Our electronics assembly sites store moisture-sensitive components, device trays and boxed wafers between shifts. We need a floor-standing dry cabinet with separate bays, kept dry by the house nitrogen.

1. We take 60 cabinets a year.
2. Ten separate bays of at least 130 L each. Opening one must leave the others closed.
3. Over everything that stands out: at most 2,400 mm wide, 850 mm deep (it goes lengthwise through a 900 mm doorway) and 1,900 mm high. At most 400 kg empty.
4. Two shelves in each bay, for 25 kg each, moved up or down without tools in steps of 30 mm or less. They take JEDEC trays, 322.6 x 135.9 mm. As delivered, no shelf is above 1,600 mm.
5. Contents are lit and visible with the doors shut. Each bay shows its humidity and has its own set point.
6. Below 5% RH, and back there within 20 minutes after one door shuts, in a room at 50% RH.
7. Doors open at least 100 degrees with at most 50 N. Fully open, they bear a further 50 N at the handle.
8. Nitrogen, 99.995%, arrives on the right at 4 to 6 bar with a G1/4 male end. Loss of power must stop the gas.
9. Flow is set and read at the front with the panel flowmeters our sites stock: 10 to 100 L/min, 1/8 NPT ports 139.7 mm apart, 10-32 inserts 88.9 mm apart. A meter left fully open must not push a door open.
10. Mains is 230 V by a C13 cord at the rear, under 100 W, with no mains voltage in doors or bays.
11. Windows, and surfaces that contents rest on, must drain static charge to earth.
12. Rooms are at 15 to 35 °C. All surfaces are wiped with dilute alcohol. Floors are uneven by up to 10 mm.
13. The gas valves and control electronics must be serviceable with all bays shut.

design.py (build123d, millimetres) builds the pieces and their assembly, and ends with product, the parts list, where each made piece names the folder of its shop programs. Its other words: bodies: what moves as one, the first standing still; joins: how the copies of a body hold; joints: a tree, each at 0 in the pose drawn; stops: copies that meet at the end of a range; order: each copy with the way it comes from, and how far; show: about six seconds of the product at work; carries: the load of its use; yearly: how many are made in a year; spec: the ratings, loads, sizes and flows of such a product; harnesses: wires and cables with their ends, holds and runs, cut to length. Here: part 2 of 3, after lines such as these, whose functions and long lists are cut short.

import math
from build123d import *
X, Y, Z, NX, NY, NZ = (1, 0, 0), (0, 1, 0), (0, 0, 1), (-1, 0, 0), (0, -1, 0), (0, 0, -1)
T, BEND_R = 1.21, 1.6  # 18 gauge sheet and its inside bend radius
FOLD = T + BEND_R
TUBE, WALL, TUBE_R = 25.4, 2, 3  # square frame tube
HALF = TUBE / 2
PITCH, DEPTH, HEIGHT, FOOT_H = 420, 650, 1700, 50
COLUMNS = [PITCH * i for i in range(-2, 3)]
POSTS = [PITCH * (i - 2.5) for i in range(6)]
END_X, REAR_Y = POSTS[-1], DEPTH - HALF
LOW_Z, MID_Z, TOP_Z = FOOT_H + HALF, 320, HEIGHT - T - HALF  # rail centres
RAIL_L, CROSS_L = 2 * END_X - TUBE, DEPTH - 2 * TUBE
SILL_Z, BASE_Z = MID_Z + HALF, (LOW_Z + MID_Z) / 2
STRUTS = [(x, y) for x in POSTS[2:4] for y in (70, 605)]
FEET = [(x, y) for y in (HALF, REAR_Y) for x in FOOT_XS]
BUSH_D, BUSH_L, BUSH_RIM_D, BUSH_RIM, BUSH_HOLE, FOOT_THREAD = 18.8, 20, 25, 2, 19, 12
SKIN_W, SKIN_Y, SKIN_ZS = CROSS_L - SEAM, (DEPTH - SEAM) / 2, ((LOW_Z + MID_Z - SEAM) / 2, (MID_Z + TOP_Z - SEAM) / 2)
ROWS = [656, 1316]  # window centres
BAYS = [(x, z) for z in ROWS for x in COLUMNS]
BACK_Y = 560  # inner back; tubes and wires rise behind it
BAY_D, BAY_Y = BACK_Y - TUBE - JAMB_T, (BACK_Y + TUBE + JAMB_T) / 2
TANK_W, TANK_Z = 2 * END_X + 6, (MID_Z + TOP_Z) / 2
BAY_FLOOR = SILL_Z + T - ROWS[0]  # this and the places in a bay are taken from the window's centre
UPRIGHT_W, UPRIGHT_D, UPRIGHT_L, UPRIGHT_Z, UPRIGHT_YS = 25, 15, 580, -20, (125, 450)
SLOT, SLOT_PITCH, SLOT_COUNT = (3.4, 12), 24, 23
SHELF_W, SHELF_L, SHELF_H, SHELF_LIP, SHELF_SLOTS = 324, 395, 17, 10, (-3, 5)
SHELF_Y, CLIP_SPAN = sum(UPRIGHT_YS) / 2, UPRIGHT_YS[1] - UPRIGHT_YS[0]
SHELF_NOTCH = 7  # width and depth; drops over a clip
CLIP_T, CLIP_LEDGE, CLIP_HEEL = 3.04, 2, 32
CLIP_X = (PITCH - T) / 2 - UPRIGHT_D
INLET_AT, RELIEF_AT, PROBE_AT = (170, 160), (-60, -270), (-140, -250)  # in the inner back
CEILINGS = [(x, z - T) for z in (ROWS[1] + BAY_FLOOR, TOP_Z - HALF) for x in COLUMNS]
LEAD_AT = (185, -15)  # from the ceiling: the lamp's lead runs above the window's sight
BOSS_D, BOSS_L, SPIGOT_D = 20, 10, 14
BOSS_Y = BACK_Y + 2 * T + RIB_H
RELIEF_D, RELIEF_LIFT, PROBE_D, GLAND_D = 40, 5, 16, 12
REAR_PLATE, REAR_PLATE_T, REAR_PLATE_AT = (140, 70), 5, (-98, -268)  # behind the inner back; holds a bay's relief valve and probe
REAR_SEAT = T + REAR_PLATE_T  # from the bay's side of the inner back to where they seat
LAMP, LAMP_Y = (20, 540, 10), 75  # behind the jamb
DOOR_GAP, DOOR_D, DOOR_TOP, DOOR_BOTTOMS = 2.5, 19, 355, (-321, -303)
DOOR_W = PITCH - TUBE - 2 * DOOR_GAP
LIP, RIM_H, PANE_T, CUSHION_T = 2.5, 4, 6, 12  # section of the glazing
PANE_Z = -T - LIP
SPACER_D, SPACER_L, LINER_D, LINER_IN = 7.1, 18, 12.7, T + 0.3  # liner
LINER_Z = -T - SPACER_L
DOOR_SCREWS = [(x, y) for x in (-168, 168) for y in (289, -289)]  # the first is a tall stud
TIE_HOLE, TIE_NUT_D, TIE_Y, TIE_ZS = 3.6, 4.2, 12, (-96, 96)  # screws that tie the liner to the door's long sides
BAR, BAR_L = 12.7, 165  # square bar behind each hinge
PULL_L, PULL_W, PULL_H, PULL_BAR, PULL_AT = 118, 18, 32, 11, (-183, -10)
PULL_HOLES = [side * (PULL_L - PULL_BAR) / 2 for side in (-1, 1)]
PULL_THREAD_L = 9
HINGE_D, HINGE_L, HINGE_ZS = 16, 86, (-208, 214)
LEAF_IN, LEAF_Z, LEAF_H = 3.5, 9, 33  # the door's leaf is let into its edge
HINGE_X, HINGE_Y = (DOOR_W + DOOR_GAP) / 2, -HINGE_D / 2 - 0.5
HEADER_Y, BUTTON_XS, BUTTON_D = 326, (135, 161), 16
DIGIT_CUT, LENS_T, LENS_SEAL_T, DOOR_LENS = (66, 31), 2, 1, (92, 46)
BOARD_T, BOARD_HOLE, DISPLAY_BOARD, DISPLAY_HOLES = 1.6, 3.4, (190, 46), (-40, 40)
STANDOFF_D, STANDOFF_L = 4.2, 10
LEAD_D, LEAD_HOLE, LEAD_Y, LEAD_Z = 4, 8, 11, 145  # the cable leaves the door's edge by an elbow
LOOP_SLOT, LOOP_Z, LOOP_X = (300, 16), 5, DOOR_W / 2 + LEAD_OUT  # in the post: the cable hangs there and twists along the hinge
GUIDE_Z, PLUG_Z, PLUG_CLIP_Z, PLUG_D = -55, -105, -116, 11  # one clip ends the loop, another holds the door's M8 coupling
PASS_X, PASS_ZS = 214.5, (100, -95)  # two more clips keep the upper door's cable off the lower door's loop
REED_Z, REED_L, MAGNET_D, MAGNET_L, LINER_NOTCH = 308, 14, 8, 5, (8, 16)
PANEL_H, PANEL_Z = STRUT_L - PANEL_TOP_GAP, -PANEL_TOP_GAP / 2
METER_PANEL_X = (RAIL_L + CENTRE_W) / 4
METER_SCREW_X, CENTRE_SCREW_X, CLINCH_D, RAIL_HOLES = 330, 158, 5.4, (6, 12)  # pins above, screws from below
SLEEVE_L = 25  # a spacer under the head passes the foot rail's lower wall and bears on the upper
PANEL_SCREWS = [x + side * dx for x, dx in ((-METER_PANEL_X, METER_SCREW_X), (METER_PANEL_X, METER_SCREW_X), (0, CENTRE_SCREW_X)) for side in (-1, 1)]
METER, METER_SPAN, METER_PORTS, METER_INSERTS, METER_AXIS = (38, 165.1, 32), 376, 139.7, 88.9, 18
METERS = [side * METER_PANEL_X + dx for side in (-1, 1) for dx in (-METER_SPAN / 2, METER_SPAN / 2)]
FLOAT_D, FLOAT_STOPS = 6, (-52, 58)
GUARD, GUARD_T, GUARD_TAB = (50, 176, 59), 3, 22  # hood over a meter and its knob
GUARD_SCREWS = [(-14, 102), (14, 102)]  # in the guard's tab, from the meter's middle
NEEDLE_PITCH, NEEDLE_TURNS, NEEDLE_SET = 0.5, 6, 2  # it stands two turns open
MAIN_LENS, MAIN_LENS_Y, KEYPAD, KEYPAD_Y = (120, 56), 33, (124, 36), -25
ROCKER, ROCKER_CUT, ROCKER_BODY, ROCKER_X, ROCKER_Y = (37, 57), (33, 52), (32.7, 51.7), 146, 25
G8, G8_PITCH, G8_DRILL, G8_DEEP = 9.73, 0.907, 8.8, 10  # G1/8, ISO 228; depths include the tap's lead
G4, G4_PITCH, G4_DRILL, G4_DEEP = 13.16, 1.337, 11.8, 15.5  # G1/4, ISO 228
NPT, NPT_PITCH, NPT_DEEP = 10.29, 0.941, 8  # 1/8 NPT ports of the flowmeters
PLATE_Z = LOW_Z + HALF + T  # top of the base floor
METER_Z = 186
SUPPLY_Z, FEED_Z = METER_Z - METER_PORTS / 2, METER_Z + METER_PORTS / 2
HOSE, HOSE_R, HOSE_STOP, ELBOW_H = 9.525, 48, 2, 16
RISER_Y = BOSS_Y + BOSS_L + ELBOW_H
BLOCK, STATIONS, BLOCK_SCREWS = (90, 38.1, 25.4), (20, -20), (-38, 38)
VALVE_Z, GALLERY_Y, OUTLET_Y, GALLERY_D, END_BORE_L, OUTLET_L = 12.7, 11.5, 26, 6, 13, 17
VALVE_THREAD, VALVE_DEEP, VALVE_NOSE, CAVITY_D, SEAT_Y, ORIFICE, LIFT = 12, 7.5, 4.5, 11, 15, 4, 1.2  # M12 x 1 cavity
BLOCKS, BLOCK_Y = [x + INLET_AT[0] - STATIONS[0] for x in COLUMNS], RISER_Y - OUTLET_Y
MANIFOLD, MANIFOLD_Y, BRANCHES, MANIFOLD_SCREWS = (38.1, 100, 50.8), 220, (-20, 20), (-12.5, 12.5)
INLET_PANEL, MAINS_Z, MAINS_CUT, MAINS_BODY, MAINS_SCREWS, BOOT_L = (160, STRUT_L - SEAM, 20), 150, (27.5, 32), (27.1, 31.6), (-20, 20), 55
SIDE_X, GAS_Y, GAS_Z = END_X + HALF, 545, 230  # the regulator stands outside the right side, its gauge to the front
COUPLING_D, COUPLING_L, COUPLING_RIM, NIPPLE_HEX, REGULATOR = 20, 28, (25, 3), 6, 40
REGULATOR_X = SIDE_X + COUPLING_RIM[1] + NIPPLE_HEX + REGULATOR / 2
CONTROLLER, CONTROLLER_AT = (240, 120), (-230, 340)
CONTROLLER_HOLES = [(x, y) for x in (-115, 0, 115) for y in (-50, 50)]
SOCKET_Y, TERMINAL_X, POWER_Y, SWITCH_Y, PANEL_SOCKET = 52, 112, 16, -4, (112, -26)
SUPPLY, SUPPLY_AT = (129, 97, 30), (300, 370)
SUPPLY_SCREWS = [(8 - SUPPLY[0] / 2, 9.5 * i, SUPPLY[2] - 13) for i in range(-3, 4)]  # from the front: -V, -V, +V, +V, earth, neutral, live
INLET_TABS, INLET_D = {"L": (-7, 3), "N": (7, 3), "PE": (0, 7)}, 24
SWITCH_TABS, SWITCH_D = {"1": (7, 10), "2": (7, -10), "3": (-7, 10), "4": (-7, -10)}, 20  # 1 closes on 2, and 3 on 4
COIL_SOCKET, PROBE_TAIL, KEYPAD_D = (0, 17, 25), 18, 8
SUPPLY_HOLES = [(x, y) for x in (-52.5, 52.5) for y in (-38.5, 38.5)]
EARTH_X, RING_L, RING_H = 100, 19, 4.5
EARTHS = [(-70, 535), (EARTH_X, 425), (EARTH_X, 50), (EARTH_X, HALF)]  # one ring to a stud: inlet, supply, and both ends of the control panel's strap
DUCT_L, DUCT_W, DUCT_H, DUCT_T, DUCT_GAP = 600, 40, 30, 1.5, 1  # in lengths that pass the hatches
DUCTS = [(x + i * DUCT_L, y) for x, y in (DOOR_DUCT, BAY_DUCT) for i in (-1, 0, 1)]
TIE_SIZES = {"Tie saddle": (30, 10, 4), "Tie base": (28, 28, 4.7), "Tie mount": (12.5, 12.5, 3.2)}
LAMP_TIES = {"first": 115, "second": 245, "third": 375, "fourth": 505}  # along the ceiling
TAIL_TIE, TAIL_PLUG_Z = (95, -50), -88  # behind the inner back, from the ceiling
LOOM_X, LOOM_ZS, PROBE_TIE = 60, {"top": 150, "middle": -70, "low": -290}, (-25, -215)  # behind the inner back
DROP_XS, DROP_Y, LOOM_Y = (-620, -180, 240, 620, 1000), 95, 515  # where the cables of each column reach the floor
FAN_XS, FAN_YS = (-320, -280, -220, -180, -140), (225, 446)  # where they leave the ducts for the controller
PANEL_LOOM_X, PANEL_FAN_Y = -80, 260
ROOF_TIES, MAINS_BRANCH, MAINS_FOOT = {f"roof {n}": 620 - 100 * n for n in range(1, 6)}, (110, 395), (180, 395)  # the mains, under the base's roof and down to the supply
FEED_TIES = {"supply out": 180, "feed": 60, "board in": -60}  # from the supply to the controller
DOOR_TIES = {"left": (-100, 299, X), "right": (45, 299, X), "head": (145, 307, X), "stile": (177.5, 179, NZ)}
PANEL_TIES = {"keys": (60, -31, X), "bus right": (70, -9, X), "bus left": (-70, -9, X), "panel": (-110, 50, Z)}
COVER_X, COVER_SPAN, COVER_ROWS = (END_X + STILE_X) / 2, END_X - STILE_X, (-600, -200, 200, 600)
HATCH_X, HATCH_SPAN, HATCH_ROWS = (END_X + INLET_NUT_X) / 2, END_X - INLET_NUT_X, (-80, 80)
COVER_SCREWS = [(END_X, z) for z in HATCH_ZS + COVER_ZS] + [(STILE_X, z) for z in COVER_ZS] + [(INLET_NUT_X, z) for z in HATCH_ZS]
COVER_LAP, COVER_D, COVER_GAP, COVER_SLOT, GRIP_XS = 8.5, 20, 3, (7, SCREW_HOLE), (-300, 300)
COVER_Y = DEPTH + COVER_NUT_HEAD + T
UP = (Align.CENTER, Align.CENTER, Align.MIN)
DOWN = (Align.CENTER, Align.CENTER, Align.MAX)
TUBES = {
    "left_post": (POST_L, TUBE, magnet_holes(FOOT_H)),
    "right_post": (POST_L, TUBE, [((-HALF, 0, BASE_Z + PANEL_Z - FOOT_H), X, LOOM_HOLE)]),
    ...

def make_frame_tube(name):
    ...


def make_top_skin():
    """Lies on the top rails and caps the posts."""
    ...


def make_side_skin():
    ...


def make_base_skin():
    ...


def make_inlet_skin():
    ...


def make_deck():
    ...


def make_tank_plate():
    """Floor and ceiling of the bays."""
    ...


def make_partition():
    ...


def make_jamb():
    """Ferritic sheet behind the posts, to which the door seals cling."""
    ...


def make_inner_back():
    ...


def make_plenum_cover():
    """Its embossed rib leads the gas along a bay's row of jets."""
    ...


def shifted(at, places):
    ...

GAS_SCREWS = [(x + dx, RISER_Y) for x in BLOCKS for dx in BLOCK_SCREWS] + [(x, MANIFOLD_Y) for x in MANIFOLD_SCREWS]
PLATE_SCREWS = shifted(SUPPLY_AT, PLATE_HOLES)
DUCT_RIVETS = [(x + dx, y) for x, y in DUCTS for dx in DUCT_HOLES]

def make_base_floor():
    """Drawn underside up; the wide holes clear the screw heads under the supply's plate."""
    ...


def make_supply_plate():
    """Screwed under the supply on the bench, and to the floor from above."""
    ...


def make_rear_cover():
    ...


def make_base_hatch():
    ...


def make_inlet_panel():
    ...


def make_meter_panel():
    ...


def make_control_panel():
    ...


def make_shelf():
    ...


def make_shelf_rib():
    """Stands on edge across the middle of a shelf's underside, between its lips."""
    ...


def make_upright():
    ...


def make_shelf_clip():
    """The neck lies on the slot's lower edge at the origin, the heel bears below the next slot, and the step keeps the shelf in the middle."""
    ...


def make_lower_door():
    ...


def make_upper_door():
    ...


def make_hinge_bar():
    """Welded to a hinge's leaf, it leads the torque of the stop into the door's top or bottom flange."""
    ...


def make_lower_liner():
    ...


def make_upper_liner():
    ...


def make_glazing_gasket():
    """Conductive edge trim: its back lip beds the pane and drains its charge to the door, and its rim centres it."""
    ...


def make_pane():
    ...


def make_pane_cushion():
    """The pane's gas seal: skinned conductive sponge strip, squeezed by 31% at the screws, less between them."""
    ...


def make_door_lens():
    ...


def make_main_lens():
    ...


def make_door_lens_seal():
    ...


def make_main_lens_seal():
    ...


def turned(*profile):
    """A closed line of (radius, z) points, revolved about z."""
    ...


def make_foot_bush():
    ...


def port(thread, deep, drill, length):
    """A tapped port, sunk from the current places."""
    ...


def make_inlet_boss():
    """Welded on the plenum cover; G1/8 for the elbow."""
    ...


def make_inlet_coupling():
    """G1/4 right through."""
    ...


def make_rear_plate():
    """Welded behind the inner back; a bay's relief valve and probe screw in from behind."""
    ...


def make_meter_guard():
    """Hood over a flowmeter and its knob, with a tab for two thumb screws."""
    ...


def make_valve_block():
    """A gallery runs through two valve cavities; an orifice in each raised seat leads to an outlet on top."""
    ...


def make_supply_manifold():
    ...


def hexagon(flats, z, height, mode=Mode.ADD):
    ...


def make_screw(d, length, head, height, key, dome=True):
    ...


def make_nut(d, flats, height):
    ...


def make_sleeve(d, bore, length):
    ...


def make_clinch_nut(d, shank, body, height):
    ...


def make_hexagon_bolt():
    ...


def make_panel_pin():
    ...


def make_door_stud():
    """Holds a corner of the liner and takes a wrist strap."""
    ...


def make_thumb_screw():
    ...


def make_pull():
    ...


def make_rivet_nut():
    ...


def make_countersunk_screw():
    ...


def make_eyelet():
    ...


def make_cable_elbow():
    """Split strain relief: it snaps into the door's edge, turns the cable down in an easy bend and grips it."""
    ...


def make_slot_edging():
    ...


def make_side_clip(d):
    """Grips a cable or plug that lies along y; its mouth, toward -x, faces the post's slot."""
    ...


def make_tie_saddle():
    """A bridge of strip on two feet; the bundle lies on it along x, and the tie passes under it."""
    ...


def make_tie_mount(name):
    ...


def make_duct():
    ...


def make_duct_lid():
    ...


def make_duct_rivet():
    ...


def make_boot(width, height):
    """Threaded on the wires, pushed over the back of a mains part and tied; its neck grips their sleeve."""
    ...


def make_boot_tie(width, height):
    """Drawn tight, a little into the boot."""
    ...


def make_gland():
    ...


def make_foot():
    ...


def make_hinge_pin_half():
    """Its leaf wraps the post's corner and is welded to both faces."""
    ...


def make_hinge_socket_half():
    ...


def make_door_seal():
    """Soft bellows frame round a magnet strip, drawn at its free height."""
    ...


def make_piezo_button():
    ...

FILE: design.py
def make_keypad():
    with BuildPart() as keypad:
        with BuildSketch():
            RectangleRounded(*KEYPAD, 3)
        extrude(amount=2)
        with BuildSketch(Plane.XY.offset(2)):
            for x, w in ((-52, 11), (-31, 11), (-2, 34)):
                with Locations((x, 0)):
                    RectangleRounded(w, 22, 3)
            with Locations((42, 0)):
                Circle(9)
        extrude(amount=3)
        chamfer(edges().group_by(Axis.Z)[-1], 0.8)
        Box(15, 6, KEYPAD_D, align=DOWN)
        with Locations((0, 0, -KEYPAD_D)):
            Box(12, 4.7, 4.5, align=UP, mode=Mode.SUBTRACT)  # JST PH header, 5 pins
    return keypad.part


def make_rocker_housing():
    h = ROCKER_CUT[1]
    with BuildPart() as housing:
        Box(*ROCKER, 3, align=UP)
        chamfer(edges().group_by(Axis.Z)[-1], 1)
        Box(*ROCKER_BODY, SWITCH_D, align=DOWN)
        with BuildSketch(Plane.YZ):  # snap wedges
            Polygon((h / 2 - 0.2, -10), (h / 2 + 0.6, -T - 0.05), (h / 2 - 0.2, -T - 0.05), align=None)
            mirror(about=Plane.YZ)
        extrude(amount=6, both=True)
        Box(22.4, 41, 16, mode=Mode.SUBTRACT)
        Cylinder(1.05, 26.4, rotation=(0, 90, 0), mode=Mode.SUBTRACT)
        with Locations(*[(x, y, -SWITCH_D) for x, y in SWITCH_TABS.values()]):
            Box(6.3, 0.8, 9, align=DOWN)
    return housing.part


def make_rocker():
    with BuildPart() as rocker:
        with BuildSketch(Plane.YZ):
            Polygon((-19, 0.5), (0, -3), (19, -4), (19, 3.2), (0, 4), (-18, 8.5), align=None)
        extrude(amount=11, both=True)
        Cylinder(1, 26, rotation=(0, 90, 0))
    return rocker.part


def make_flowmeter():
    """1/8 NPT ports and 10-32 inserts in the back; gas passes the needle's seat and rises in the tapered bore."""
    low, (rest, top) = -METER_PORTS / 2, FLOAT_STOPS
    bore = turned((0, low), (2, low), (2, rest), (3.2, rest), (4.5, top), (2, top), (2, top + 2), (7, top + 2), (7, 6 - low), (0, 6 - low))
    with BuildPart() as meter:
        Box(*METER, align=UP)
        chamfer(edges().group_by(Axis.Z)[-1], 2)
        for y, passage in ((low, 3), (-low, 6)):
            with Locations(Plane((0, y, 0), z_dir=NZ)):
                port(NPT, NPT_DEEP, passage, METER_AXIS + 2)
        with GridLocations(0, METER_INSERTS, 1, 2):
            Hole(4.83 / 2, 10)
        with Locations(Plane((0, 0, METER_AXIS), z_dir=Y)):
            add(bore, mode=Mode.SUBTRACT)
        with Locations((0, low, 12)):
            Cylinder(4.5, 10, align=UP, mode=Mode.SUBTRACT)
            Cylinder(3, METER[2], align=UP, mode=Mode.SUBTRACT)
        with Locations((0, (rest + top) / 2, METER[2])), GridLocations(18, 10, 2, 11):
            Box(7, 0.8, 0.6, mode=Mode.SUBTRACT)  # scale
    return meter.part


def make_meter_knob():
    with BuildPart() as knob:
        add(turned((0, 11), (1, 11), (3, 15), (3, 35), (13, 35), (13, 48), (11.5, 50), (8, 50), (8, 49), (0, 49)))
        with Locations((0, 0, 38)), PolarLocations(13.6, 12):
            Cylinder(1.5, 12, align=UP, mode=Mode.SUBTRACT)
    return knob.part


def make_meter_float():
    with BuildPart() as ball:
        Sphere(FLOAT_D / 2)
    return ball.part


def make_fitting(thread, length):
    bore, r = 3, HOSE / 2
    with BuildPart() as fitting:
        hexagon(17, 0, 5)
        add(turned((0, -length), (thread / 2, -length), (thread / 2, 0), (r + 2.8, 0), (r + 2.8, 16.5), (r + 1, 16.5), (r + 1, 17.5), (r + 2, 17.5), (r + 2, 19), (0, 19)))
        with Locations((0, 0, 19)):
            CounterBoreHole(bore, r, 19 - HOSE_STOP)
    return fitting.part


def make_elbow():
    """The tube goes in from -y."""
    with BuildPart() as elbow:
        hexagon(17, 0, 5)
        Cylinder(G8 / 2, 6, align=DOWN)
        Cylinder(8.2, ELBOW_H + 8.2, align=UP)
        with Locations(Plane((0, 0, ELBOW_H), z_dir=NY)):
            Cylinder(7.6, 21, align=UP)
        with Locations(Plane((0, -21, ELBOW_H), z_dir=NY)):
            CounterBoreHole(2.9, HOSE / 2, 21 - 2 * HOSE_STOP, 21)
        with Locations((0, 0, ELBOW_H + 3.5)):
            Cylinder(3.1, 30, align=DOWN, mode=Mode.SUBTRACT)
    return elbow.part


def make_port_plug():
    with BuildPart() as plug:
        hexagon(14, 0, 5)
        Cylinder(G8 / 2, 6, align=DOWN)
    return plug.part


def make_nipple():
    with BuildPart() as nipple:
        hexagon(19, -NIPPLE_HEX / 2, NIPPLE_HEX)
        Cylinder(G4 / 2, NIPPLE_HEX + 16)
        Hole(3.5)
    return nipple.part


def make_regulator():
    """G1/4 ports along y, the knob above and the filter bowl below."""
    with BuildPart() as regulator:
        add(turned((0, -95), (5, -95), (5, -85), (14, -82), (17, -72), (17, 30), (14, 32), (14, 58), (0, 58)))
        Box(REGULATOR, REGULATOR, 36)
        with Locations(Plane((-REGULATOR / 2, 0, 0), z_dir=NX)):
            Cylinder(14, 12, align=UP)  # gauge
        with Locations(*[Plane((0, side * REGULATOR / 2, 0), z_dir=(0, side, 0)) for side in (-1, 1)]):
            port(G4, G4_DEEP, 7, REGULATOR / 2)
    return regulator.part


def make_solenoid():
    """Coil and core tube on an M12 x 1 nose, which seals under its hexagon."""
    with BuildPart() as solenoid:
        hexagon(17, 0, 5)
        Cylinder(VALVE_THREAD / 2, VALVE_NOSE, align=DOWN)
        add(turned((0, 5), (11, 5), (11, 35), (5, 35), (5, 40), (0, 40)))
        with Locations(Plane(COIL_SOCKET, x_dir=X, z_dir=Y)):
            Box(12, 12, 8, align=DOWN)
            Box(7.5, 6.6, 5, align=DOWN, mode=Mode.SUBTRACT)  # JST XA header, 2 pins
        Cylinder(3.05, 2 * (15 + LIFT), mode=Mode.SUBTRACT)
    return solenoid.part


def make_plunger():
    """An FKM pad in its end closes on the seat's rim."""
    return turned((0, -SEAT_Y), (3.3, -SEAT_Y), (3.3, -12), (3, -11), (3, 15), (0, 15))


def make_relief_valve():
    """The flange seals on a plate behind the bay; the disc lifts off its seat as far as the cage's peg."""
    r, peg = RELIEF_D / 2, -12.6 - RELIEF_LIFT
    with BuildPart() as valve:
        add(turned((r - 6, 0), (r, 0), (r, -REAR_SEAT), (r + 4, -REAR_SEAT), (r + 4, -REAR_SEAT - 3), (r, -REAR_SEAT - 3), (r, -24), (0, -24), (0, peg), (2, peg), (2, -22), (r - 2, -22), (r - 2, -12), (r - 6, -12)))
        with Locations((0, 0, -22)):
            with PolarLocations(11, 4):
                Cylinder(5.5, 2, align=DOWN, mode=Mode.SUBTRACT)
            with PolarLocations(r - 3.2, 4, 45):
                Box(3.5, 1.5, 10, align=UP)  # guide ribs
    return valve.part


def make_relief_disc():
    r = RELIEF_D / 2 - 5
    return turned((0, -12.6), (r, -12.6), (r, -12), (0, -12))


def make_humidity_probe():
    with BuildPart() as probe:
        add(turned((0, -PROBE_TAIL), (4, -PROBE_TAIL), (4, -10), (PROBE_D / 2, -10), (PROBE_D / 2, 0), (6, 0), (6, 38), (4, 40), (0, 40)))
        hexagon(20, -REAR_SEAT - 4, 4)
    return probe.part


def make_lamp():
    with BuildPart() as lamp:
        Box(*LAMP, align=UP)
        fillet(edges().filter_by(Axis.Y).group_by(Axis.Z)[-1], 5)
    return lamp.part


def make_reed_switch():
    r = LEAD_HOLE / 2 - 0.05
    return turned((0, -REED_L), (r, -REED_L), (r, 0), (r + 1, 0), (r + 1, 0.8), (0, 0.8))


def board(size, holes):
    with BuildPart() as bare:
        Box(*size, BOARD_T, align=UP)
        with Locations(*holes):
            Hole(BOARD_HOLE / 2)
    return bare.part


def make_display_board():
    return board(DISPLAY_BOARD, [(x, 0) for x in DISPLAY_HOLES])


def make_controller_board():
    return board(CONTROLLER, CONTROLLER_HOLES)


def make_power_supply():
    length, width, height = SUPPLY
    with BuildPart() as supply:
        Box(*SUPPLY, align=UP)
        with Locations((-length / 2, 0, height)):
            Box(34, width, 26, mode=Mode.SUBTRACT)
        with Locations(*SUPPLY_SCREWS):
            Cylinder(3.3, 2.5, align=UP)  # terminal screws
        with Locations((8.5 - length / 2, 0, height - 7)):  # clip-on finger guard; the wires enter under it
            Box(17, 72, 1.5, align=UP)
            with GridLocations(0, 70.5, 1, 2):
                Box(17, 1.5, 6, align=DOWN)
        with Locations(*SUPPLY_HOLES):
            Hole(1.5, 2)
    return supply.part


def make_mains_inlet():
    with BuildPart() as inlet:
        Box(31, 36, 3, align=UP)
        with BuildSketch():
            SlotOverall(50, 10)
        extrude(amount=3)
        Box(*MAINS_BODY, INLET_D, align=DOWN)
        with BuildSketch(Plane.XY.offset(3)):
            Polygon((-12.3, -3.3), (12.3, -3.3), (12.3, 8.3), (7.3, 13.3), (-7.3, 13.3), (-12.3, 8.3), align=None)
        extrude(amount=-16.5, mode=Mode.SUBTRACT)
        with Locations(*[(x, y, -INLET_D) for x, y in INLET_TABS.values()]):
            Box(2, 4, INLET_D + 1.5, align=UP)  # pins
            Box(0.8, 6.3, 8, align=DOWN)  # tabs
        with Locations(*[(x, 0, 3) for x in MAINS_SCREWS]):
            CounterSinkHole(1.7, 3.36, counter_sink_angle=90)
    return inlet.part


def make_ring_terminal():
    with BuildPart() as terminal:
        Cylinder(4, 0.8, align=UP)
        with Locations((7, 0)):
            Box(10, 4, 0.8, align=UP)
        with Locations((RING_L - 5, 0)):
            Box(10, RING_H, RING_H, align=UP)
        Hole(2.15)
    return terminal.part


# Polyurethane tubes, by the corners of their runs
PORT_Y, PORT_Z, PORT_X = BLOCK_Y + GALLERY_Y, PLATE_Z + VALVE_Z, BLOCK[0] / 2 + HOSE_STOP
OUTLET_Z, RISER_TOPS = PLATE_Z + BLOCK[2], [z + INLET_AT[1] - 2 * HOSE_STOP for z in ROWS]
JOG = STATIONS[1] - STATIONS[0]
COUPLING_END = SIDE_X + COUPLING_RIM[1] - COUPLING_L
FED_BLOCKS = [0, 1, 3, 4]  # the second block passes gas on to the third; the bays of one meter are purged in turn
RUNS = {
    "Main hose": [(COUPLING_END - HOSE_STOP, GAS_Y, GAS_Z), (0, GAS_Y, GAS_Z), (0, 350, SUPPLY_Z), (0, MANIFOLD_Y + MANIFOLD[1] / 2 + HOSE_STOP, SUPPLY_Z)],
    **{name: [(MANIFOLD[0] / 2 + HOSE_STOP, MANIFOLD_Y + y, 0), (x, MANIFOLD_Y + y, 0), (x, HOSE_STOP, 0)]
       for name, x, y in zip(("Inner supply hose", "Outer supply hose"), METERS[2:], BRANCHES)},
    **{f"Feed hose {zone}": [(x, HOSE_STOP, FEED_Z), (x, PORT_Y, FEED_Z), (x, PORT_Y, PORT_Z), (BLOCKS[i] - PORT_X, PORT_Y, PORT_Z)]
       for zone, x, i in zip("ABCD", METERS, FED_BLOCKS)},
    "Link hose": [(BLOCKS[1] + PORT_X, PORT_Y, PORT_Z), (BLOCKS[2] - PORT_X, PORT_Y, PORT_Z)],
    "Lower branch hose": [(0, 0, OUTLET_Z + HOSE_STOP), (0, 0, RISER_TOPS[0])],
    "Upper branch hose": [(JOG, 0, OUTLET_Z + HOSE_STOP), (JOG, 0, ROWS[1] - 100), (0, 0, ROWS[1] + 100), (0, 0, RISER_TOPS[1])],
}


def make_hose(name):
    points = RUNS[name]
    with BuildPart() as hose:
        with BuildLine():
            FilletPolyline(*points, radius=HOSE_R) if len(points) > 2 else Line(*points)
        with BuildSketch(Plane(points[0], z_dir=Vector(points[1]) - Vector(points[0]))):
            Circle(HOSE / 2)
            Circle(HOSE / 3, mode=Mode.SUBTRACT)
        sweep()
    return hose.part


# Places: a piece's z points the given way, and its y up
def facing(way, x, y, z):
    return Plane((x, y, z), x_dir=Vector(Z).cross(Vector(way)) if way[2] == 0 else (way[2], 0, 0), z_dir=way).location


def in_bays(*places, way=NY, bays=BAYS):
    """Places given as (right, up, out) from each window's centre."""
    return [facing(way, x + right, -out, z + up) for x, z in bays for right, up, out in places]


DISPLAYS = in_bays((0, HEADER_Y, 0)) + [facing(NY, 0, 0, BASE_Z + MAIN_LENS_Y)]
CLIP_ZS = [UPRIGHT_Z + slot * SLOT_PITCH - SLOT[1] / 2 for slot in SHELF_SLOTS]
SHELVES = [Location((x, SHELF_Y, z + dz + CLIP_LEDGE - SHELF_NOTCH + SHELF_H), (0, 0, 90)) for x, z in BAYS for dz in CLIP_ZS]
FLOAT_SEAT = math.sqrt((FLOAT_D / 2) ** 2 - 2 ** 2)  # the ball's centre over the mouth of the 4 mm passage
FLOAT_Z = METER_Z + FLOAT_STOPS[0] + FLOAT_SEAT
FITTINGS = ([facing((side, 0, 0), side * MANIFOLD[0] / 2, MANIFOLD_Y + y, SUPPLY_Z) for side in (-1, 1) for y in BRANCHES]
            + [facing(Z, x + dx, RISER_Y, OUTLET_Z) for x in BLOCKS for dx in STATIONS]
            + [facing(NX, x - BLOCK[0] / 2, PORT_Y, PORT_Z) for x in BLOCKS] + [facing(X, BLOCKS[1] + BLOCK[0] / 2, PORT_Y, PORT_Z)])
EYELETS = [facing((0, 0, side), x, HALF, MID_Z + side * HALF) for side in (1, -1) for x in POSTS[1:5]] + [facing(NX, RAIL_L / 2, HALF, BASE_Z + PANEL_Z)]
BARS = [(x + (DOOR_W - BAR) / 2 - LEAF_IN, T + BAR / 2, z + dz) for z, bottom in zip(ROWS, DOOR_BOTTOMS) for x in COLUMNS for dz in (bottom + FOLD, DOOR_TOP - FOLD - BAR_L)]
TIES = [facing((side, 0, 0), x + side * DOOR_W / 2, TIE_Y, z + dz) for x, z in BAYS for side in (-1, 1) for dz in TIE_ZS]
GRIPS = [facing(Y, side * COVER_X + x, COVER_Y, TANK_Z) for side in (-1, 1) for x in GRIP_XS]
ROCKERS = [facing(NY, x, 0, BASE_Z + ROCKER_Y) for x in (-ROCKER_X, ROCKER_X)]
LEAVES = [f"{row} door-{n}" for row in ("Lower", "Upper") for n in range(1, 6)]
GUIDES = in_bays((LOOP_X, GUIDE_Z, WALL - TUBE)) + [place * Rot(X=180) for place in in_bays(*[(PASS_X, z, -WALL) for z in PASS_ZS], bays=BAYS[:5])]
SEATS = {piece: {} for piece in TIE_SIZES}


def seat(piece, name, host, at, out, along):
    """A tie point: the copy that carries it, and its place, with the bundle along x."""
    SEATS[piece][name] = host, Plane(at, x_dir=along, z_dir=out)


def on_floor(name, x, y, along=Y, piece="Tie base"):
    seat(piece, name, "Base floor-1", (x, y, PLATE_Z), Z, along)


# The 12 V tie points are stuck on, so the bays stay tight and the brushed faces unmarked; the mains hangs on welded saddles
for k, (x, z) in enumerate(BAYS):
    ceiling = CEILINGS[k][1]
    for name, y in LAMP_TIES.items():
        seat("Tie base", f"{name} {k + 1}", f"Deck-{k + 1}" if k < 5 else "Tank plate-2", (x + LEAD_AT[0], y, ceiling), NZ, Y)
    seat("Tie base", f"tail {k + 1}", "Inner back-1", (x + TAIL_TIE[0], BACK_Y + T, ceiling + TAIL_TIE[1]), Y, NZ)
    for name, (dx, dz), along in (("spur", PROBE_TIE, X), *[(name, (LOOM_X, dz), NZ) for name, dz in LOOM_ZS.items()]):
        seat("Tie base", f"{name} {k + 1}", "Inner back-1", (x + dx, BACK_Y + T, z + dz), Y, along)
    for name, (dx, dz, along) in DOOR_TIES.items():
        seat("Tie mount", f"{name} {k + 1}", LEAVES[k], (x + dx, T, z + dz), Y, along)
for n, (x, drop_x, fan_x) in enumerate(zip(COLUMNS, DROP_XS, FAN_XS), 1):
    for name, *at in (("drop", drop_x, DROP_Y), ("door fan", fan_x, FAN_YS[0]), ("foot", x + LOOM_X, LOOM_Y), ("bay fan", fan_x, FAN_YS[1])):
        on_floor(f"{name} {n}", *at)
on_floor("panel drop", PANEL_LOOM_X, DROP_Y)
on_floor("panel fan", PANEL_LOOM_X, PANEL_FAN_Y)
for name, x in FEED_TIES.items():
    on_floor(name, x, CONTROLLER_AT[1] + POWER_Y, X)
for name, (x, dz, along) in PANEL_TIES.items():
    seat("Tie mount", name, "Control panel-1", (x, T, BASE_Z + dz), Y, along)
for name, y in ROOF_TIES.items():
    seat("Tie saddle", name, "Tank plate-1", (0, y, SILL_Z), NZ, Y)
seat("Tie saddle", "branch", "Tank plate-1", (*MAINS_BRANCH, SILL_Z), NZ, X)
on_floor("supply in", *MAINS_FOOT, X, "Tie saddle")

if __name__ == "__main__":
    tubes = {name: make_frame_tube(name) for name in TUBES}
    hoses = {name: make_hose(name) for name in RUNS}
    side_skin, hatch, tank_plate, partition, deck = make_side_skin(), make_base_hatch(), make_tank_plate(), make_partition(), make_deck()
    rear_cover, meter_panel, upright, clip, shelf = make_rear_cover(), make_meter_panel(), make_upright(), make_shelf_clip(), make_shelf()
    lower_door, upper_door, lower_liner, upper_liner = make_lower_door(), make_upper_door(), make_lower_liner(), make_upper_liner()
    gasket, pane, cushion, seal, pull = make_glazing_gasket(), make_pane(), make_pane_cushion(), make_door_seal(), make_pull()
    door_lens, display_board, button, pin_half, socket_half = make_door_lens(), make_display_board(), make_piezo_button(), make_hinge_pin_half(), make_hinge_socket_half()
    bush, foot, boss, plenum, block, elbow = make_foot_bush(), make_foot(), make_inlet_boss(), make_plenum_cover(), make_valve_block(), make_elbow()
    relief, disc, probe, lamp, reed = make_relief_valve(), make_relief_disc(), make_humidity_probe(), make_lamp(), make_reed_switch()
    meter, knob, ball, solenoid, plunger, plug = make_flowmeter(), make_meter_knob(), make_meter_float(), make_solenoid(), make_plunger(), make_port_plug()
    fitting, main_fitting, housing, rocker = make_fitting(G8, 6), make_fitting(G4, 8), make_rocker_housing(), make_rocker()
    meter_fitting, door_lens_seal, guide = make_fitting(NPT, 6), make_door_lens_seal(), make_side_clip(LEAD_D)
    button_screw, cap_screw, board_screw = make_screw(4, 8, 7.6, 2.2, 2.5), make_screw(4, 30, 7, 4, 3, dome=False), make_screw(3, 6, 5.6, 2.4, 1.8)
    supply_screw, tie_screw, meter_screw = make_screw(3, 3, 5.6, 2.4, 1.8), make_screw(3, 5, 6, 1, 1.5), make_screw(4.83, 9.5, 9.2, 2.6, 3.2)
    foot_nut, thin_nut, clinch_nut = make_nut(FOOT_THREAD, 18, 10.8), make_nut(16, 19, 2.5), make_clinch_nut(4, CLINCH_D, 7.9, 2)
    shelf_rib, rear_plate, thumb_screw, meter_guard = make_shelf_rib(), make_rear_plate(), make_thumb_screw(), make_meter_guard()
    spacer, standoff, magnet = make_sleeve(SPACER_D, 4, SPACER_L), make_sleeve(STANDOFF_D, 3, STANDOFF_L), make_sleeve(MAGNET_D, 0, MAGNET_L)
    cable_elbow, edging, socket_clip, eyelet, door_stud = make_cable_elbow(), make_slot_edging(), make_side_clip(PLUG_D), make_eyelet(), make_door_stud()
    gland, gland_nut, cover_nut, cover_screw, tie_nut = make_gland(), make_nut(GLAND_D, 15, 3), make_rivet_nut(), make_screw(4, 12, 7.6, 2.2, 2.5), make_clinch_nut(3, TIE_NUT_D, 6.3, 1.5)
    hinge_bar, inlet_screw, inlet_nut = make_hinge_bar(), make_countersunk_screw(), make_nut(3, 5.5, 3.9)
    panel_pin, panel_screw, panel_spacer = make_panel_pin(), make_hexagon_bolt(), make_sleeve(10, 4.3, SLEEVE_L)
    stud, ring, lock_washer, earth_nut = make_sleeve(4, 0, 12), make_ring_terminal(), make_sleeve(8, 4.3, 0.5), make_nut(4, 7, 3.2)
    duct, duct_lid, duct_rivet = make_duct(), make_duct_lid(), make_duct_rivet()
    saddle, tie_base, mount = make_tie_saddle(), make_tie_mount("Tie base"), make_tie_mount("Tie mount")
    sides, along_x, across = (-1, 1), (0, 90, 0), (0, 0, 90)
    assembly = Compound(children=[
        Location((-END_X, HALF, FOOT_H)) * tubes["left_post"],  # Left post-1
        Location((END_X, HALF, FOOT_H)) * tubes["right_post"],  # Right post-1
        *[Location((s * END_X, REAR_Y, FOOT_H)) * tubes["rear_post"] for s in sides],  # Rear post
        *[Location((x, HALF, SILL_Z)) * tubes["mullion"] for x in POSTS[1:5]],  # Mullion
        Location((0, REAR_Y, SILL_Z)) * tubes["rear_stile"],  # Rear stile-1
        *[Location((-RAIL_L / 2, y, z), along_x) * tubes["rail"] for y, z in ((HALF, TOP_Z), (REAR_Y, MID_Z), (REAR_Y, TOP_Z))],  # Rail
        Location((-RAIL_L / 2, HALF, MID_Z), along_x) * tubes["sill_rail"],  # Sill rail-1
        Location((-RAIL_L / 2, HALF, LOW_Z), along_x) * tubes["front_foot_rail"],  # Front foot rail-1
        Location((-RAIL_L / 2, REAR_Y, LOW_Z), along_x) * tubes["rear_foot_rail"],  # Rear foot rail-1
        *[facing(Y, x, TUBE, z) * tubes["cross_tube"] for z in (LOW_Z, MID_Z, TOP_Z) for x in POSTS],  # Cross tube
        *[Location((x, y, PLATE_Z)) * tubes["strut"] for x, y in STRUTS],  # Strut
        *[Location((x, y, FOOT_H)) * bush for x, y in FEET],  # Foot bush
        *[Location((x, y, 0)) * foot for x, y in FEET],  # Levelling foot
        *[facing(NZ, x, y, FOOT_H - BUSH_RIM) * foot_nut for x, y in FEET],  # Foot nut
        Location((0, DEPTH / 2, HEIGHT)) * make_top_skin(),  # Top skin-1
        *[facing((s, 0, 0), s * SIDE_X, SKIN_Y, SKIN_ZS[1]) * side_skin for s in sides],  # Side skin
        facing(NX, -SIDE_X, SKIN_Y, SKIN_ZS[0]) * make_base_skin(),  # Base skin-1
        facing(X, SIDE_X, SKIN_Y, SKIN_ZS[0]) * make_inlet_skin(),  # Inlet skin-1
        facing(NZ, 0, 0, PLATE_Z - T) * make_base_floor(),  # Base floor-1
        facing(NY, 0, TUBE, TANK_Z) * make_jamb(),  # Jamb-1
        *[Location((0, BAY_Y, z)) * tank_plate for z in (SILL_Z + T, TOP_Z - HALF)],  # Tank plate
        *[facing(X, x + T / 2, BAY_Y, TANK_Z) * partition for x in POSTS],  # Partition
        *[Location((x, BAY_Y, ROWS[1] + BAY_FLOOR), across) * deck for x in COLUMNS],  # Deck
        facing(NY, 0, BACK_Y, TANK_Z) * make_inner_back(),  # Inner back-1
        facing(Y, 0, DEPTH, BASE_Z) * make_inlet_panel(),  # Inlet panel-1
        *[facing(Y, s * COVER_X, COVER_Y, TANK_Z) * rear_cover for s in sides],  # Rear cover
        *[facing(Y, s * HATCH_X, COVER_Y, BASE_Z) * hatch for s in sides],  # Base hatch
        *[place * pull for place in GRIPS],  # Cover grip
        *[place * Pos(0, y, -T) * Rot(Y=180) * button_screw for place in GRIPS for y in PULL_HOLES],  # Grip screw
        *[facing(Y, s * x, DEPTH, z) * cover_nut for s in sides for x, z in COVER_SCREWS],  # Cover nut
        *[facing(Y, s * x, COVER_Y, z) * cover_screw for s in sides for x, z in COVER_SCREWS],  # Cover screw
        *[facing(NY, s * METER_PANEL_X, 0, BASE_Z) * meter_panel for s in sides],  # Meter panel
        facing(NY, 0, 0, BASE_Z) * make_control_panel(),  # Control panel-1
        *[facing(NZ, x, HALF, MID_Z - HALF) * panel_pin for x in PANEL_SCREWS],  # Panel pin
        *[Location((x, HALF, PLATE_Z)) * clinch_nut for x in PANEL_SCREWS],  # Panel nut
        *[facing(NZ, x, HALF, FOOT_H + TUBE - WALL) * panel_spacer for x in PANEL_SCREWS],  # Panel spacer
        *[facing(NZ, x, HALF, FOOT_H + TUBE - WALL - SLEEVE_L) * panel_screw for x in PANEL_SCREWS],  # Panel screw

        *[facing((-s, 0, 0), x + s * CLIP_X, y, z + UPRIGHT_Z) * Rot(Z=90) * upright for x, z in BAYS for s in sides for y in UPRIGHT_YS],  # Upright
        *[facing((0, s, 0), x + s * CLIP_X, y + s * CLIP_T / 2, z + dz) * clip for x, z in BAYS for dz in CLIP_ZS for s in sides for y in UPRIGHT_YS],  # Shelf clip
        *[place * shelf for place in SHELVES],  # Shelf
        *[place * Pos(Z=-T) * shelf_rib for place in SHELVES],  # Shelf rib
        *[place * Rot(Z=90) * plenum for place in in_bays((INLET_AT[0], 0, -BACK_Y - T), way=Y)],  # Plenum cover
        *[place * boss for place in in_bays((*INLET_AT, -BOSS_Y), way=Y)],  # Inlet boss
        *[place * elbow for place in in_bays((*INLET_AT, -BOSS_Y - BOSS_L), way=Y)],  # Elbow
        *[place * relief for place in in_bays((*RELIEF_AT, -BACK_Y))],  # Relief valve
        *[place * disc for place in in_bays((*RELIEF_AT, -BACK_Y))],  # Relief disc
        *[place * rear_plate for place in in_bays((*REAR_PLATE_AT, -BACK_Y - T), way=Y)],  # Rear plate
        *[place * probe for place in in_bays((*PROBE_AT, -BACK_Y))],  # Humidity probe
        *[place * lamp for place in in_bays(((PITCH - T) / 2, 0, -LAMP_Y), way=NX)],  # LED lamp
        *[place * gland for place in in_bays((*LEAD_AT, -BACK_Y - T), way=Y, bays=CEILINGS)],  # Lamp gland
        *[place * gland_nut for place in in_bays((*LEAD_AT, -BACK_Y), bays=CEILINGS)],  # Gland nut
        *[place * magnet for place in in_bays((HALF - PITCH / 2, REED_Z, -LEAD_Y), way=NX)],  # Reed magnet
        *[place * edging for place in in_bays((PITCH / 2 - HALF, LOOP_Z, -HALF), way=NX)],  # Slot edging
        *[place * guide for place in GUIDES],  # Cable guide
        *[place * socket_clip for place in in_bays((LOOP_X, PLUG_CLIP_Z, WALL - TUBE))],  # Socket clip
        *[place * eyelet for place in EYELETS],  # Loom bush
        *[place * pin_half for place in in_bays(*[(HINGE_X, z, -HINGE_Y) for z in HINGE_ZS], way=Z)],  # Hinge pin half

        *[place * socket_half for place in in_bays(*[(HINGE_X, z, -HINGE_Y) for z in HINGE_ZS], way=Z)],  # Hinge socket half
        *[place * lower_door for place in in_bays((0, 0, 0), bays=BAYS[:5])],  # Lower door
        *[place * upper_door for place in in_bays((0, 0, 0), bays=BAYS[5:])],  # Upper door
        *[place * lower_liner for place in in_bays((0, 0, LINER_Z), way=Y, bays=BAYS[:5])],  # Lower liner
        *[place * upper_liner for place in in_bays((0, 0, LINER_Z), way=Y, bays=BAYS[5:])],  # Upper liner
        *[Location(at) * hinge_bar for at in BARS],  # Hinge bar
        *[place * tie_screw for place in TIES],  # Edge screw
        *[place * Pos(Z=-LINER_IN - T) * Rot(Y=180) * tie_nut for place in TIES],  # Edge nut
        *[place * spacer for place in in_bays(*[(x, y, LINER_Z) for x, y in DOOR_SCREWS])],  # Liner standoff
        *[place * door_stud for place in in_bays((*DOOR_SCREWS[0], 0))],  # Door stud
        *[place * button_screw for place in in_bays(*[(x, y, 0) for x, y in DOOR_SCREWS[1:]])],  # Door screw
        *[place * gasket for place in in_bays((0, 0, 0))],  # Glazing gasket
        *[place * pane for place in in_bays((0, 0, PANE_Z))],  # Pane
        *[place * cushion for place in in_bays((0, 0, LINER_Z + T + CUSHION_T))],  # Pane cushion
        *[place * seal for place in in_bays((0, 0, LINER_Z))],  # Magnetic door seal
        *[place * pull for place in in_bays((*PULL_AT, 0))],  # Pull
        *[place * button_screw for place in in_bays(*[(PULL_AT[0], PULL_AT[1] + y, -T) for y in PULL_HOLES], way=Y)],  # Pull screw
        *[place * button for place in in_bays(*[(x, HEADER_Y, 0) for x in BUTTON_XS])],  # Piezo button
        *[place * thin_nut for place in in_bays(*[(x, HEADER_Y, -T) for x in BUTTON_XS], way=Y)],  # Button nut

        *[place * reed for place in in_bays((-DOOR_W / 2, REED_Z, -LEAD_Y), way=NX)],  # Reed switch
        *[place * cable_elbow for place in in_bays((DOOR_W / 2, LEAD_Z, -LEAD_Y), way=X)],  # Cable elbow
        *[place * Pos(Z=LENS_SEAL_T) * door_lens_seal for place in DISPLAYS[:-1]],  # Door lens seal
        DISPLAYS[-1] * Pos(Z=LENS_SEAL_T) * make_main_lens_seal(),  # Main lens seal-1
        *[place * Pos(Z=LENS_SEAL_T + LENS_T) * door_lens for place in DISPLAYS[:-1]],  # Door lens
        DISPLAYS[-1] * Pos(Z=LENS_SEAL_T + LENS_T) * make_main_lens(),  # Main lens-1
        *[place * Pos(x, 0, 0) * Rot(Y=180) * standoff for place in DISPLAYS for x in DISPLAY_HOLES],  # Display standoff
        *[place * Pos(Z=-STANDOFF_L - BOARD_T) * display_board for place in DISPLAYS],  # Display board
        *[place * Pos(x, 0, -STANDOFF_L - BOARD_T) * Rot(Y=180) * board_screw for place in DISPLAYS for x in DISPLAY_HOLES],  # Display screw

        facing(NY, 0, 0, BASE_Z + KEYPAD_Y) * make_keypad(),  # Keypad-1
        ROCKERS[0] * housing,  # Light switch-1
        ROCKERS[0] * rocker,  # Light rocker-1
        ROCKERS[1] * housing,  # Mains switch-1
        ROCKERS[1] * rocker,  # Mains rocker-1
        ROCKERS[1] * make_boot(*ROCKER_BODY),  # Switch boot-1
        ROCKERS[1] * make_boot_tie(*ROCKER_BODY),  # Switch cable tie-1
        *[facing(NY, x, 0, METER_Z) * meter for x in METERS],  # Flowmeter
        *[facing(NY, x, -NEEDLE_SET * NEEDLE_PITCH, SUPPLY_Z) * knob for x in METERS],  # Meter knob
        *[Location((x, -METER_AXIS, FLOAT_Z)) * ball for x in METERS],  # Meter float
        *[facing(Y, x + dx, T, METER_Z + dz) * clinch_nut for x in METERS for dx, dz in GUARD_SCREWS],  # Guard nut
        *[facing(NY, x, 0, METER_Z) * meter_guard for x in METERS],  # Meter guard
        *[facing(NY, x + dx, -GUARD_T, METER_Z + dz) * thumb_screw for x in METERS for dx, dz in GUARD_SCREWS],  # Guard screw
        *[facing(Y, x, T, METER_Z + s * METER_INSERTS / 2) * meter_screw for x in METERS for s in sides],  # Meter screw
        *[facing(Y, x, 0, z) * meter_fitting for x in METERS for z in (SUPPLY_Z, FEED_Z)],  # Meter fitting
        facing(X, SIDE_X, GAS_Y, GAS_Z) * make_inlet_coupling(),  # Inlet coupling-1
        facing(X, REGULATOR_X - (REGULATOR + NIPPLE_HEX) / 2, GAS_Y, GAS_Z) * make_nipple(),  # Nipple-1
        Location((REGULATOR_X, GAS_Y, GAS_Z), across) * make_regulator(),  # Filter regulator-1
        Location((0, MANIFOLD_Y, PLATE_Z)) * make_supply_manifold(),  # Supply manifold-1
        facing(NX, COUPLING_END, GAS_Y, GAS_Z) * main_fitting,  # Main fitting-1
        facing(Y, 0, MANIFOLD_Y + MANIFOLD[1] / 2, SUPPLY_Z) * main_fitting,  # Main fitting-2
        *[Location((x, BLOCK_Y, PLATE_Z)) * block for x in BLOCKS],  # Valve block
        *[facing(NY, x + dx, BLOCK_Y, PORT_Z) * solenoid for dx in STATIONS for x in BLOCKS],  # Solenoid
        *[facing(NY, x + dx, BLOCK_Y, PORT_Z) * plunger for dx in STATIONS for x in BLOCKS],  # Plunger
        *[place * fitting for place in FITTINGS],  # Fitting
        *[facing(X, x + BLOCK[0] / 2, PORT_Y, PORT_Z) * plug for x in BLOCKS if x != BLOCKS[1]],  # Port plug
        *[facing(NZ, x, y, PLATE_Z - T) * clinch_nut for x, y in GAS_SCREWS + PLATE_SCREWS],  # Floor nut
        *[Location((x, y, OUTLET_Z)) * cap_screw for x, y in GAS_SCREWS],  # Block screw
        Location() * hoses["Main hose"],  # Main hose-1
        *[facing(way, 0, 0, SUPPLY_Z) * hoses["Inner supply hose"] for way in (NZ, Z)],  # Inner supply hose
        *[facing(way, 0, 0, SUPPLY_Z) * hoses["Outer supply hose"] for way in (NZ, Z)],  # Outer supply hose
        Location() * hoses["Feed hose A"],  # Feed hose A-1
        Location() * hoses["Feed hose B"],  # Feed hose B-1
        Location() * hoses["Feed hose C"],  # Feed hose C-1
        Location() * hoses["Feed hose D"],  # Feed hose D-1
        Location() * hoses["Link hose"],  # Link hose-1
        *[Location((x + INLET_AT[0], RISER_Y, 0)) * hoses["Lower branch hose"] for x in COLUMNS],  # Lower branch hose
        *[Location((x + INLET_AT[0], RISER_Y, 0)) * hoses["Upper branch hose"] for x in COLUMNS],  # Upper branch hose
        facing(Y, 0, DEPTH, MAINS_Z) * make_mains_inlet(),  # Mains inlet-1
        facing(Y, 0, DEPTH, MAINS_Z) * make_boot(*MAINS_BODY),  # Inlet boot-1
        facing(Y, 0, DEPTH, MAINS_Z) * make_boot_tie(*MAINS_BODY),  # Inlet cable tie-1
        *[facing(Y, x, DEPTH + 3, MAINS_Z) * inlet_screw for x in MAINS_SCREWS],  # Inlet screw
        *[facing(NY, x, DEPTH - T, MAINS_Z) * inlet_nut for x in MAINS_SCREWS],  # Inlet nut
        Location((*SUPPLY_AT, PLATE_Z + T)) * make_power_supply(),  # Power supply-1
        Location((*SUPPLY_AT, PLATE_Z + T)) * make_supply_plate(),  # Supply plate-1
        *[Location((x, y, PLATE_Z + T)) * button_screw for x, y in PLATE_SCREWS],  # Plate screw
        *[facing(NZ, x, y, PLATE_Z) * supply_screw for x, y in shifted(SUPPLY_AT, SUPPLY_HOLES)],  # Supply screw
        *[Location((x, y, PLATE_Z - T)) * standoff for x, y in shifted(CONTROLLER_AT, CONTROLLER_HOLES)],  # Controller standoff
        Location((*CONTROLLER_AT, PLATE_Z - T + STANDOFF_L)) * make_controller_board(),  # Controller board-1
        *[Location((x, y, PLATE_Z - T + STANDOFF_L + BOARD_T)) * board_screw for x, y in shifted(CONTROLLER_AT, CONTROLLER_HOLES)],  # Controller screw
        *[Location((x, y, PLATE_Z - T)) * stud for x, y in EARTHS],  # Earth stud
        *[Location((x, y, PLATE_Z)) * ring for x, y in EARTHS],  # Earth terminal
        *[Location((x, y, PLATE_Z + 0.8)) * lock_washer for x, y in EARTHS],  # Earth lock washer
        *[Location((x, y, PLATE_Z + 1.3)) * earth_nut for x, y in EARTHS],  # Earth nut
        *[Location((x, y, PLATE_Z)) * duct for x, y in DUCTS],  # Duct
        *[Location((x, y, PLATE_Z)) * duct_lid for x, y in DUCTS],  # Duct lid
        *[Location((x, y, PLATE_Z + DUCT_T)) * duct_rivet for x, y in DUCT_RIVETS],  # Duct rivet
        *[place.location * saddle for _, place in SEATS["Tie saddle"].values()],  # Tie saddle
        *[place.location * tie_base for _, place in SEATS["Tie base"].values()],  # Tie base
        *[place.location * mount for _, place in SEATS["Tie mount"].values()],  # Tie mount
    ])


# Pieces
STEEL, BRUSHED = "stainless steel 304", "stainless steel"
CLINCH_STEEL = "stainless steel 17-4PH"  # the hardened grade of clinch parts for 304 sheet


def made(names, material=STEEL, finish=BRUSHED):
    return {name: {"folder": name.lower().replace(" ", "_"), "material": material, "finish": finish} for name in names.split(", ")}


def standard(names, what, material=STEEL):
    return {name: {"bought": what, "material": material, "finish": BRUSHED} for name in names.split(", ")}


def bought(what, material, finish, grams, *threads, **more):
    return {"bought": what, "material": material, "finish": finish, "grams": grams, **({"threads": list(threads)} if threads else {}), **more}


def thread(male, d, pitch, start, way, length):
    return {"male": male, "d": d, "pitch": pitch, "from": list(start), "to": list(Vector(start) + Vector(way) * length)}


HINGE_UNIT = "cast stainless weld-on slip hinge 86 x 16, stop at 110 degrees, 70 kg a pair"  # one stop alone bears 19 N m: 50 N at the pull
METER_UNIT = "acrylic panel flowmeter with needle valve, 10 to 100 L/min, 1/8 NPT, 6.9 bar"
VALVE_UNIT = "solenoid valve operator 2/2, spring closed, FKM pad, M12 x 1, 12 V 3 W, 7 bar, JST XA header"
RELIEF_UNIT = "screw-in relief valve M40 x 1.5 with seal, spring closed, opens at 20 Pa"  # passes a meter's full 100 L/min at 140 Pa
LIGHT_UNIT, MAINS_UNIT = "nylon rocker switch 57 x 37, 1-pole, 10 A 12 V", "lit nylon rocker switch 57 x 37, 2-pole, 16 A 230 V"
pieces = {
    **made("Left post, Right post, Rear post, Mullion, Rear stile, Rail, Sill rail, Front foot rail, Rear foot rail, Cross tube, Strut, Foot bush"),
    **made("Top skin, Side skin, Base skin, Inlet skin, Base floor, Tank plate, Partition, Deck, Inner back, Inlet panel, Rear cover, Base hatch, Meter panel, Control panel"),
    **made("Upright, Shelf clip, Shelf, Plenum cover, Inlet boss, Inlet coupling, Lower door, Upper door, Lower liner, Upper liner"),
    **made("Hinge bar, Supply plate, Shelf rib, Rear plate"),
    **made("Jamb", "stainless steel 430"),
    **made("Pane", "PVC ESD", "clear"),
    **made("Meter guard", "PVC", "clear"),
    **made("Door lens, Main lens", "glass", "#0a100c clear"),
    **made("Door lens seal, Main lens seal", "foam", "black rubber"),
    **made("Valve block, Supply manifold", "aluminium 6061-T6", "anodised aluminium"),
    **made("Display board", "FR4", "black"),
    **made("Controller board", "FR4", "green"),
    **standard("Door screw, Pull screw, Grip screw, Plate screw", "ISO7380 M4x8"),  # the machine screws of the doors go in with thread locker
    **standard("Cover screw", "ISO7380 M4x12"),
    **standard("Panel screw", "ISO4017 M4x35"),
    **standard("Inlet screw", "ISO10642 M3x10"),
    **standard("Inlet nut", "ISO10511 M3"),
    **standard("Display screw, Controller screw", "ISO7045 M3x6"),
    **standard("Supply screw", "ISO7045 M3x3"),  # may enter the supply by 2 at most
    **standard("Block screw", "ISO4762 M4x30"),
    **standard("Panel nut, Floor nut, Guard nut", "CLINCH M4", CLINCH_STEEL),
    **standard("Edge nut", "CLINCH M3", CLINCH_STEEL),
    **standard("Liner standoff", f"STANDOFF M4x{SPACER_L}", CLINCH_STEEL),
    **standard("Display standoff, Controller standoff", f"STANDOFF M3x{STANDOFF_L}", CLINCH_STEEL),
    **standard("Foot nut", "ISO4032 M12"),
    **standard("Earth stud", "STUD M4x12", CLINCH_STEEL),
    **standard("Earth nut", "ISO4032 M4"),
    "Reed magnet": {"bought": f"MAGNET {MAGNET_D}x{MAGNET_L}"},
    "Lamp gland": {"bought": "GLAND M12"},
    "Gland nut": bought("hex lock nut M12x1.5, 15 across flats, 3 high", "brass", "nickel", 2, thread(False, GLAND_D, 1.5, (0, 0, 0), Z, 3)),
    "Cover nut": bought("blind rivet nut M4, flat head, sheet 0.5-3, stainless", STEEL, BRUSHED, 1.4, thread(False, 4, 0.7, (0, 0, -5.5), NZ, 4.5)),
    "Edge screw": bought("ultra-low head screw M3 x 5, stainless", STEEL, BRUSHED, 0.4, thread(True, 3, 0.5, (0, 0, 0), NZ, 5)),
    "Door stud": bought("ESD stud 10 mm with screw M4 x 8, stainless", STEEL, BRUSHED, 6, thread(True, 4, 0.7, (0, 0, 0), NZ, 8)),
    "Panel pin": bought("plain weld stud 5 x 6, ISO 13918 UT, stainless", STEEL, BRUSHED, 1),
    "Guard screw": bought("knurled thumb screw M4 x 8, head 12 x 8, stainless", STEEL, BRUSHED, 7, thread(True, 4, 0.7, (0, 0, 0), NZ, 8)),
    "Panel spacer": bought(f"plain round spacer 10 x 4.3 x {SLEEVE_L}, stainless", STEEL, BRUSHED, 13),
    **{name: bought("bridge handle 118 x 18 x 32 with two M4 brass inserts", "PA6-GF30", "black plastic", 42, *[thread(False, 4, 0.7, (0, y, 0), Z, PULL_THREAD_L) for y in PULL_HOLES])
       for name in ("Pull", "Cover grip")},
    "Glazing gasket": bought("extruded glazing profile, conductive EPDM, 1.8 m cut from the coil and spliced", "rubber EPDM", "black rubber", 150),
    "Pane cushion": bought("skinned conductive closed-cell sponge strip 12.5 x 12, adhesive, 1.7 m cut from the coil and spliced", "foam", "#b4b4b4 plastic", 35),
    "Meter screw": bought("button head screw 10-32 x 3/8", STEEL, BRUSHED, 2, thread(True, 4.83, 0.794, (0, 0, 0), NZ, 9.5)),
    "Levelling foot": bought("stainless levelling foot M12 x 42, base 66, 500 kg", STEEL, BRUSHED, 260, thread(True, FOOT_THREAD, 1.75, (0, 0, 28), Z, 42)),
    "Hinge pin half": bought(f"{HINGE_UNIT}: male leaf", "stainless steel 316", BRUSHED, 98),
    "Hinge socket half": bought(f"{HINGE_UNIT}: female leaf, bronze lined", "stainless steel 316", BRUSHED, 73),
    "Magnetic door seal": bought("magnetic bellows door gasket 14 x 7, adhesive foot, welded frame 370 x 582, pull 35 N/m", "TPE", "grey rubber", 220),
    "Piezo button": bought("piezo push button 16 mm, short body, 24 V 0.2 A", STEEL, BRUSHED, 14, thread(True, BUTTON_D, 1, (0, 0, 0), NZ, 11)),
    "Button nut": bought("hex lock nut M16x1, 19 across flats, 2.5 high", "brass", "nickel", 2.6, thread(False, 16, 1, (0, 0, 0), Z, 2.5)),
    "Relief valve": bought(RELIEF_UNIT, "acetal (POM)", "white plastic", 22, thread(True, RELIEF_D, 1.5, (0, 0, 0), NZ, REAR_SEAT)),
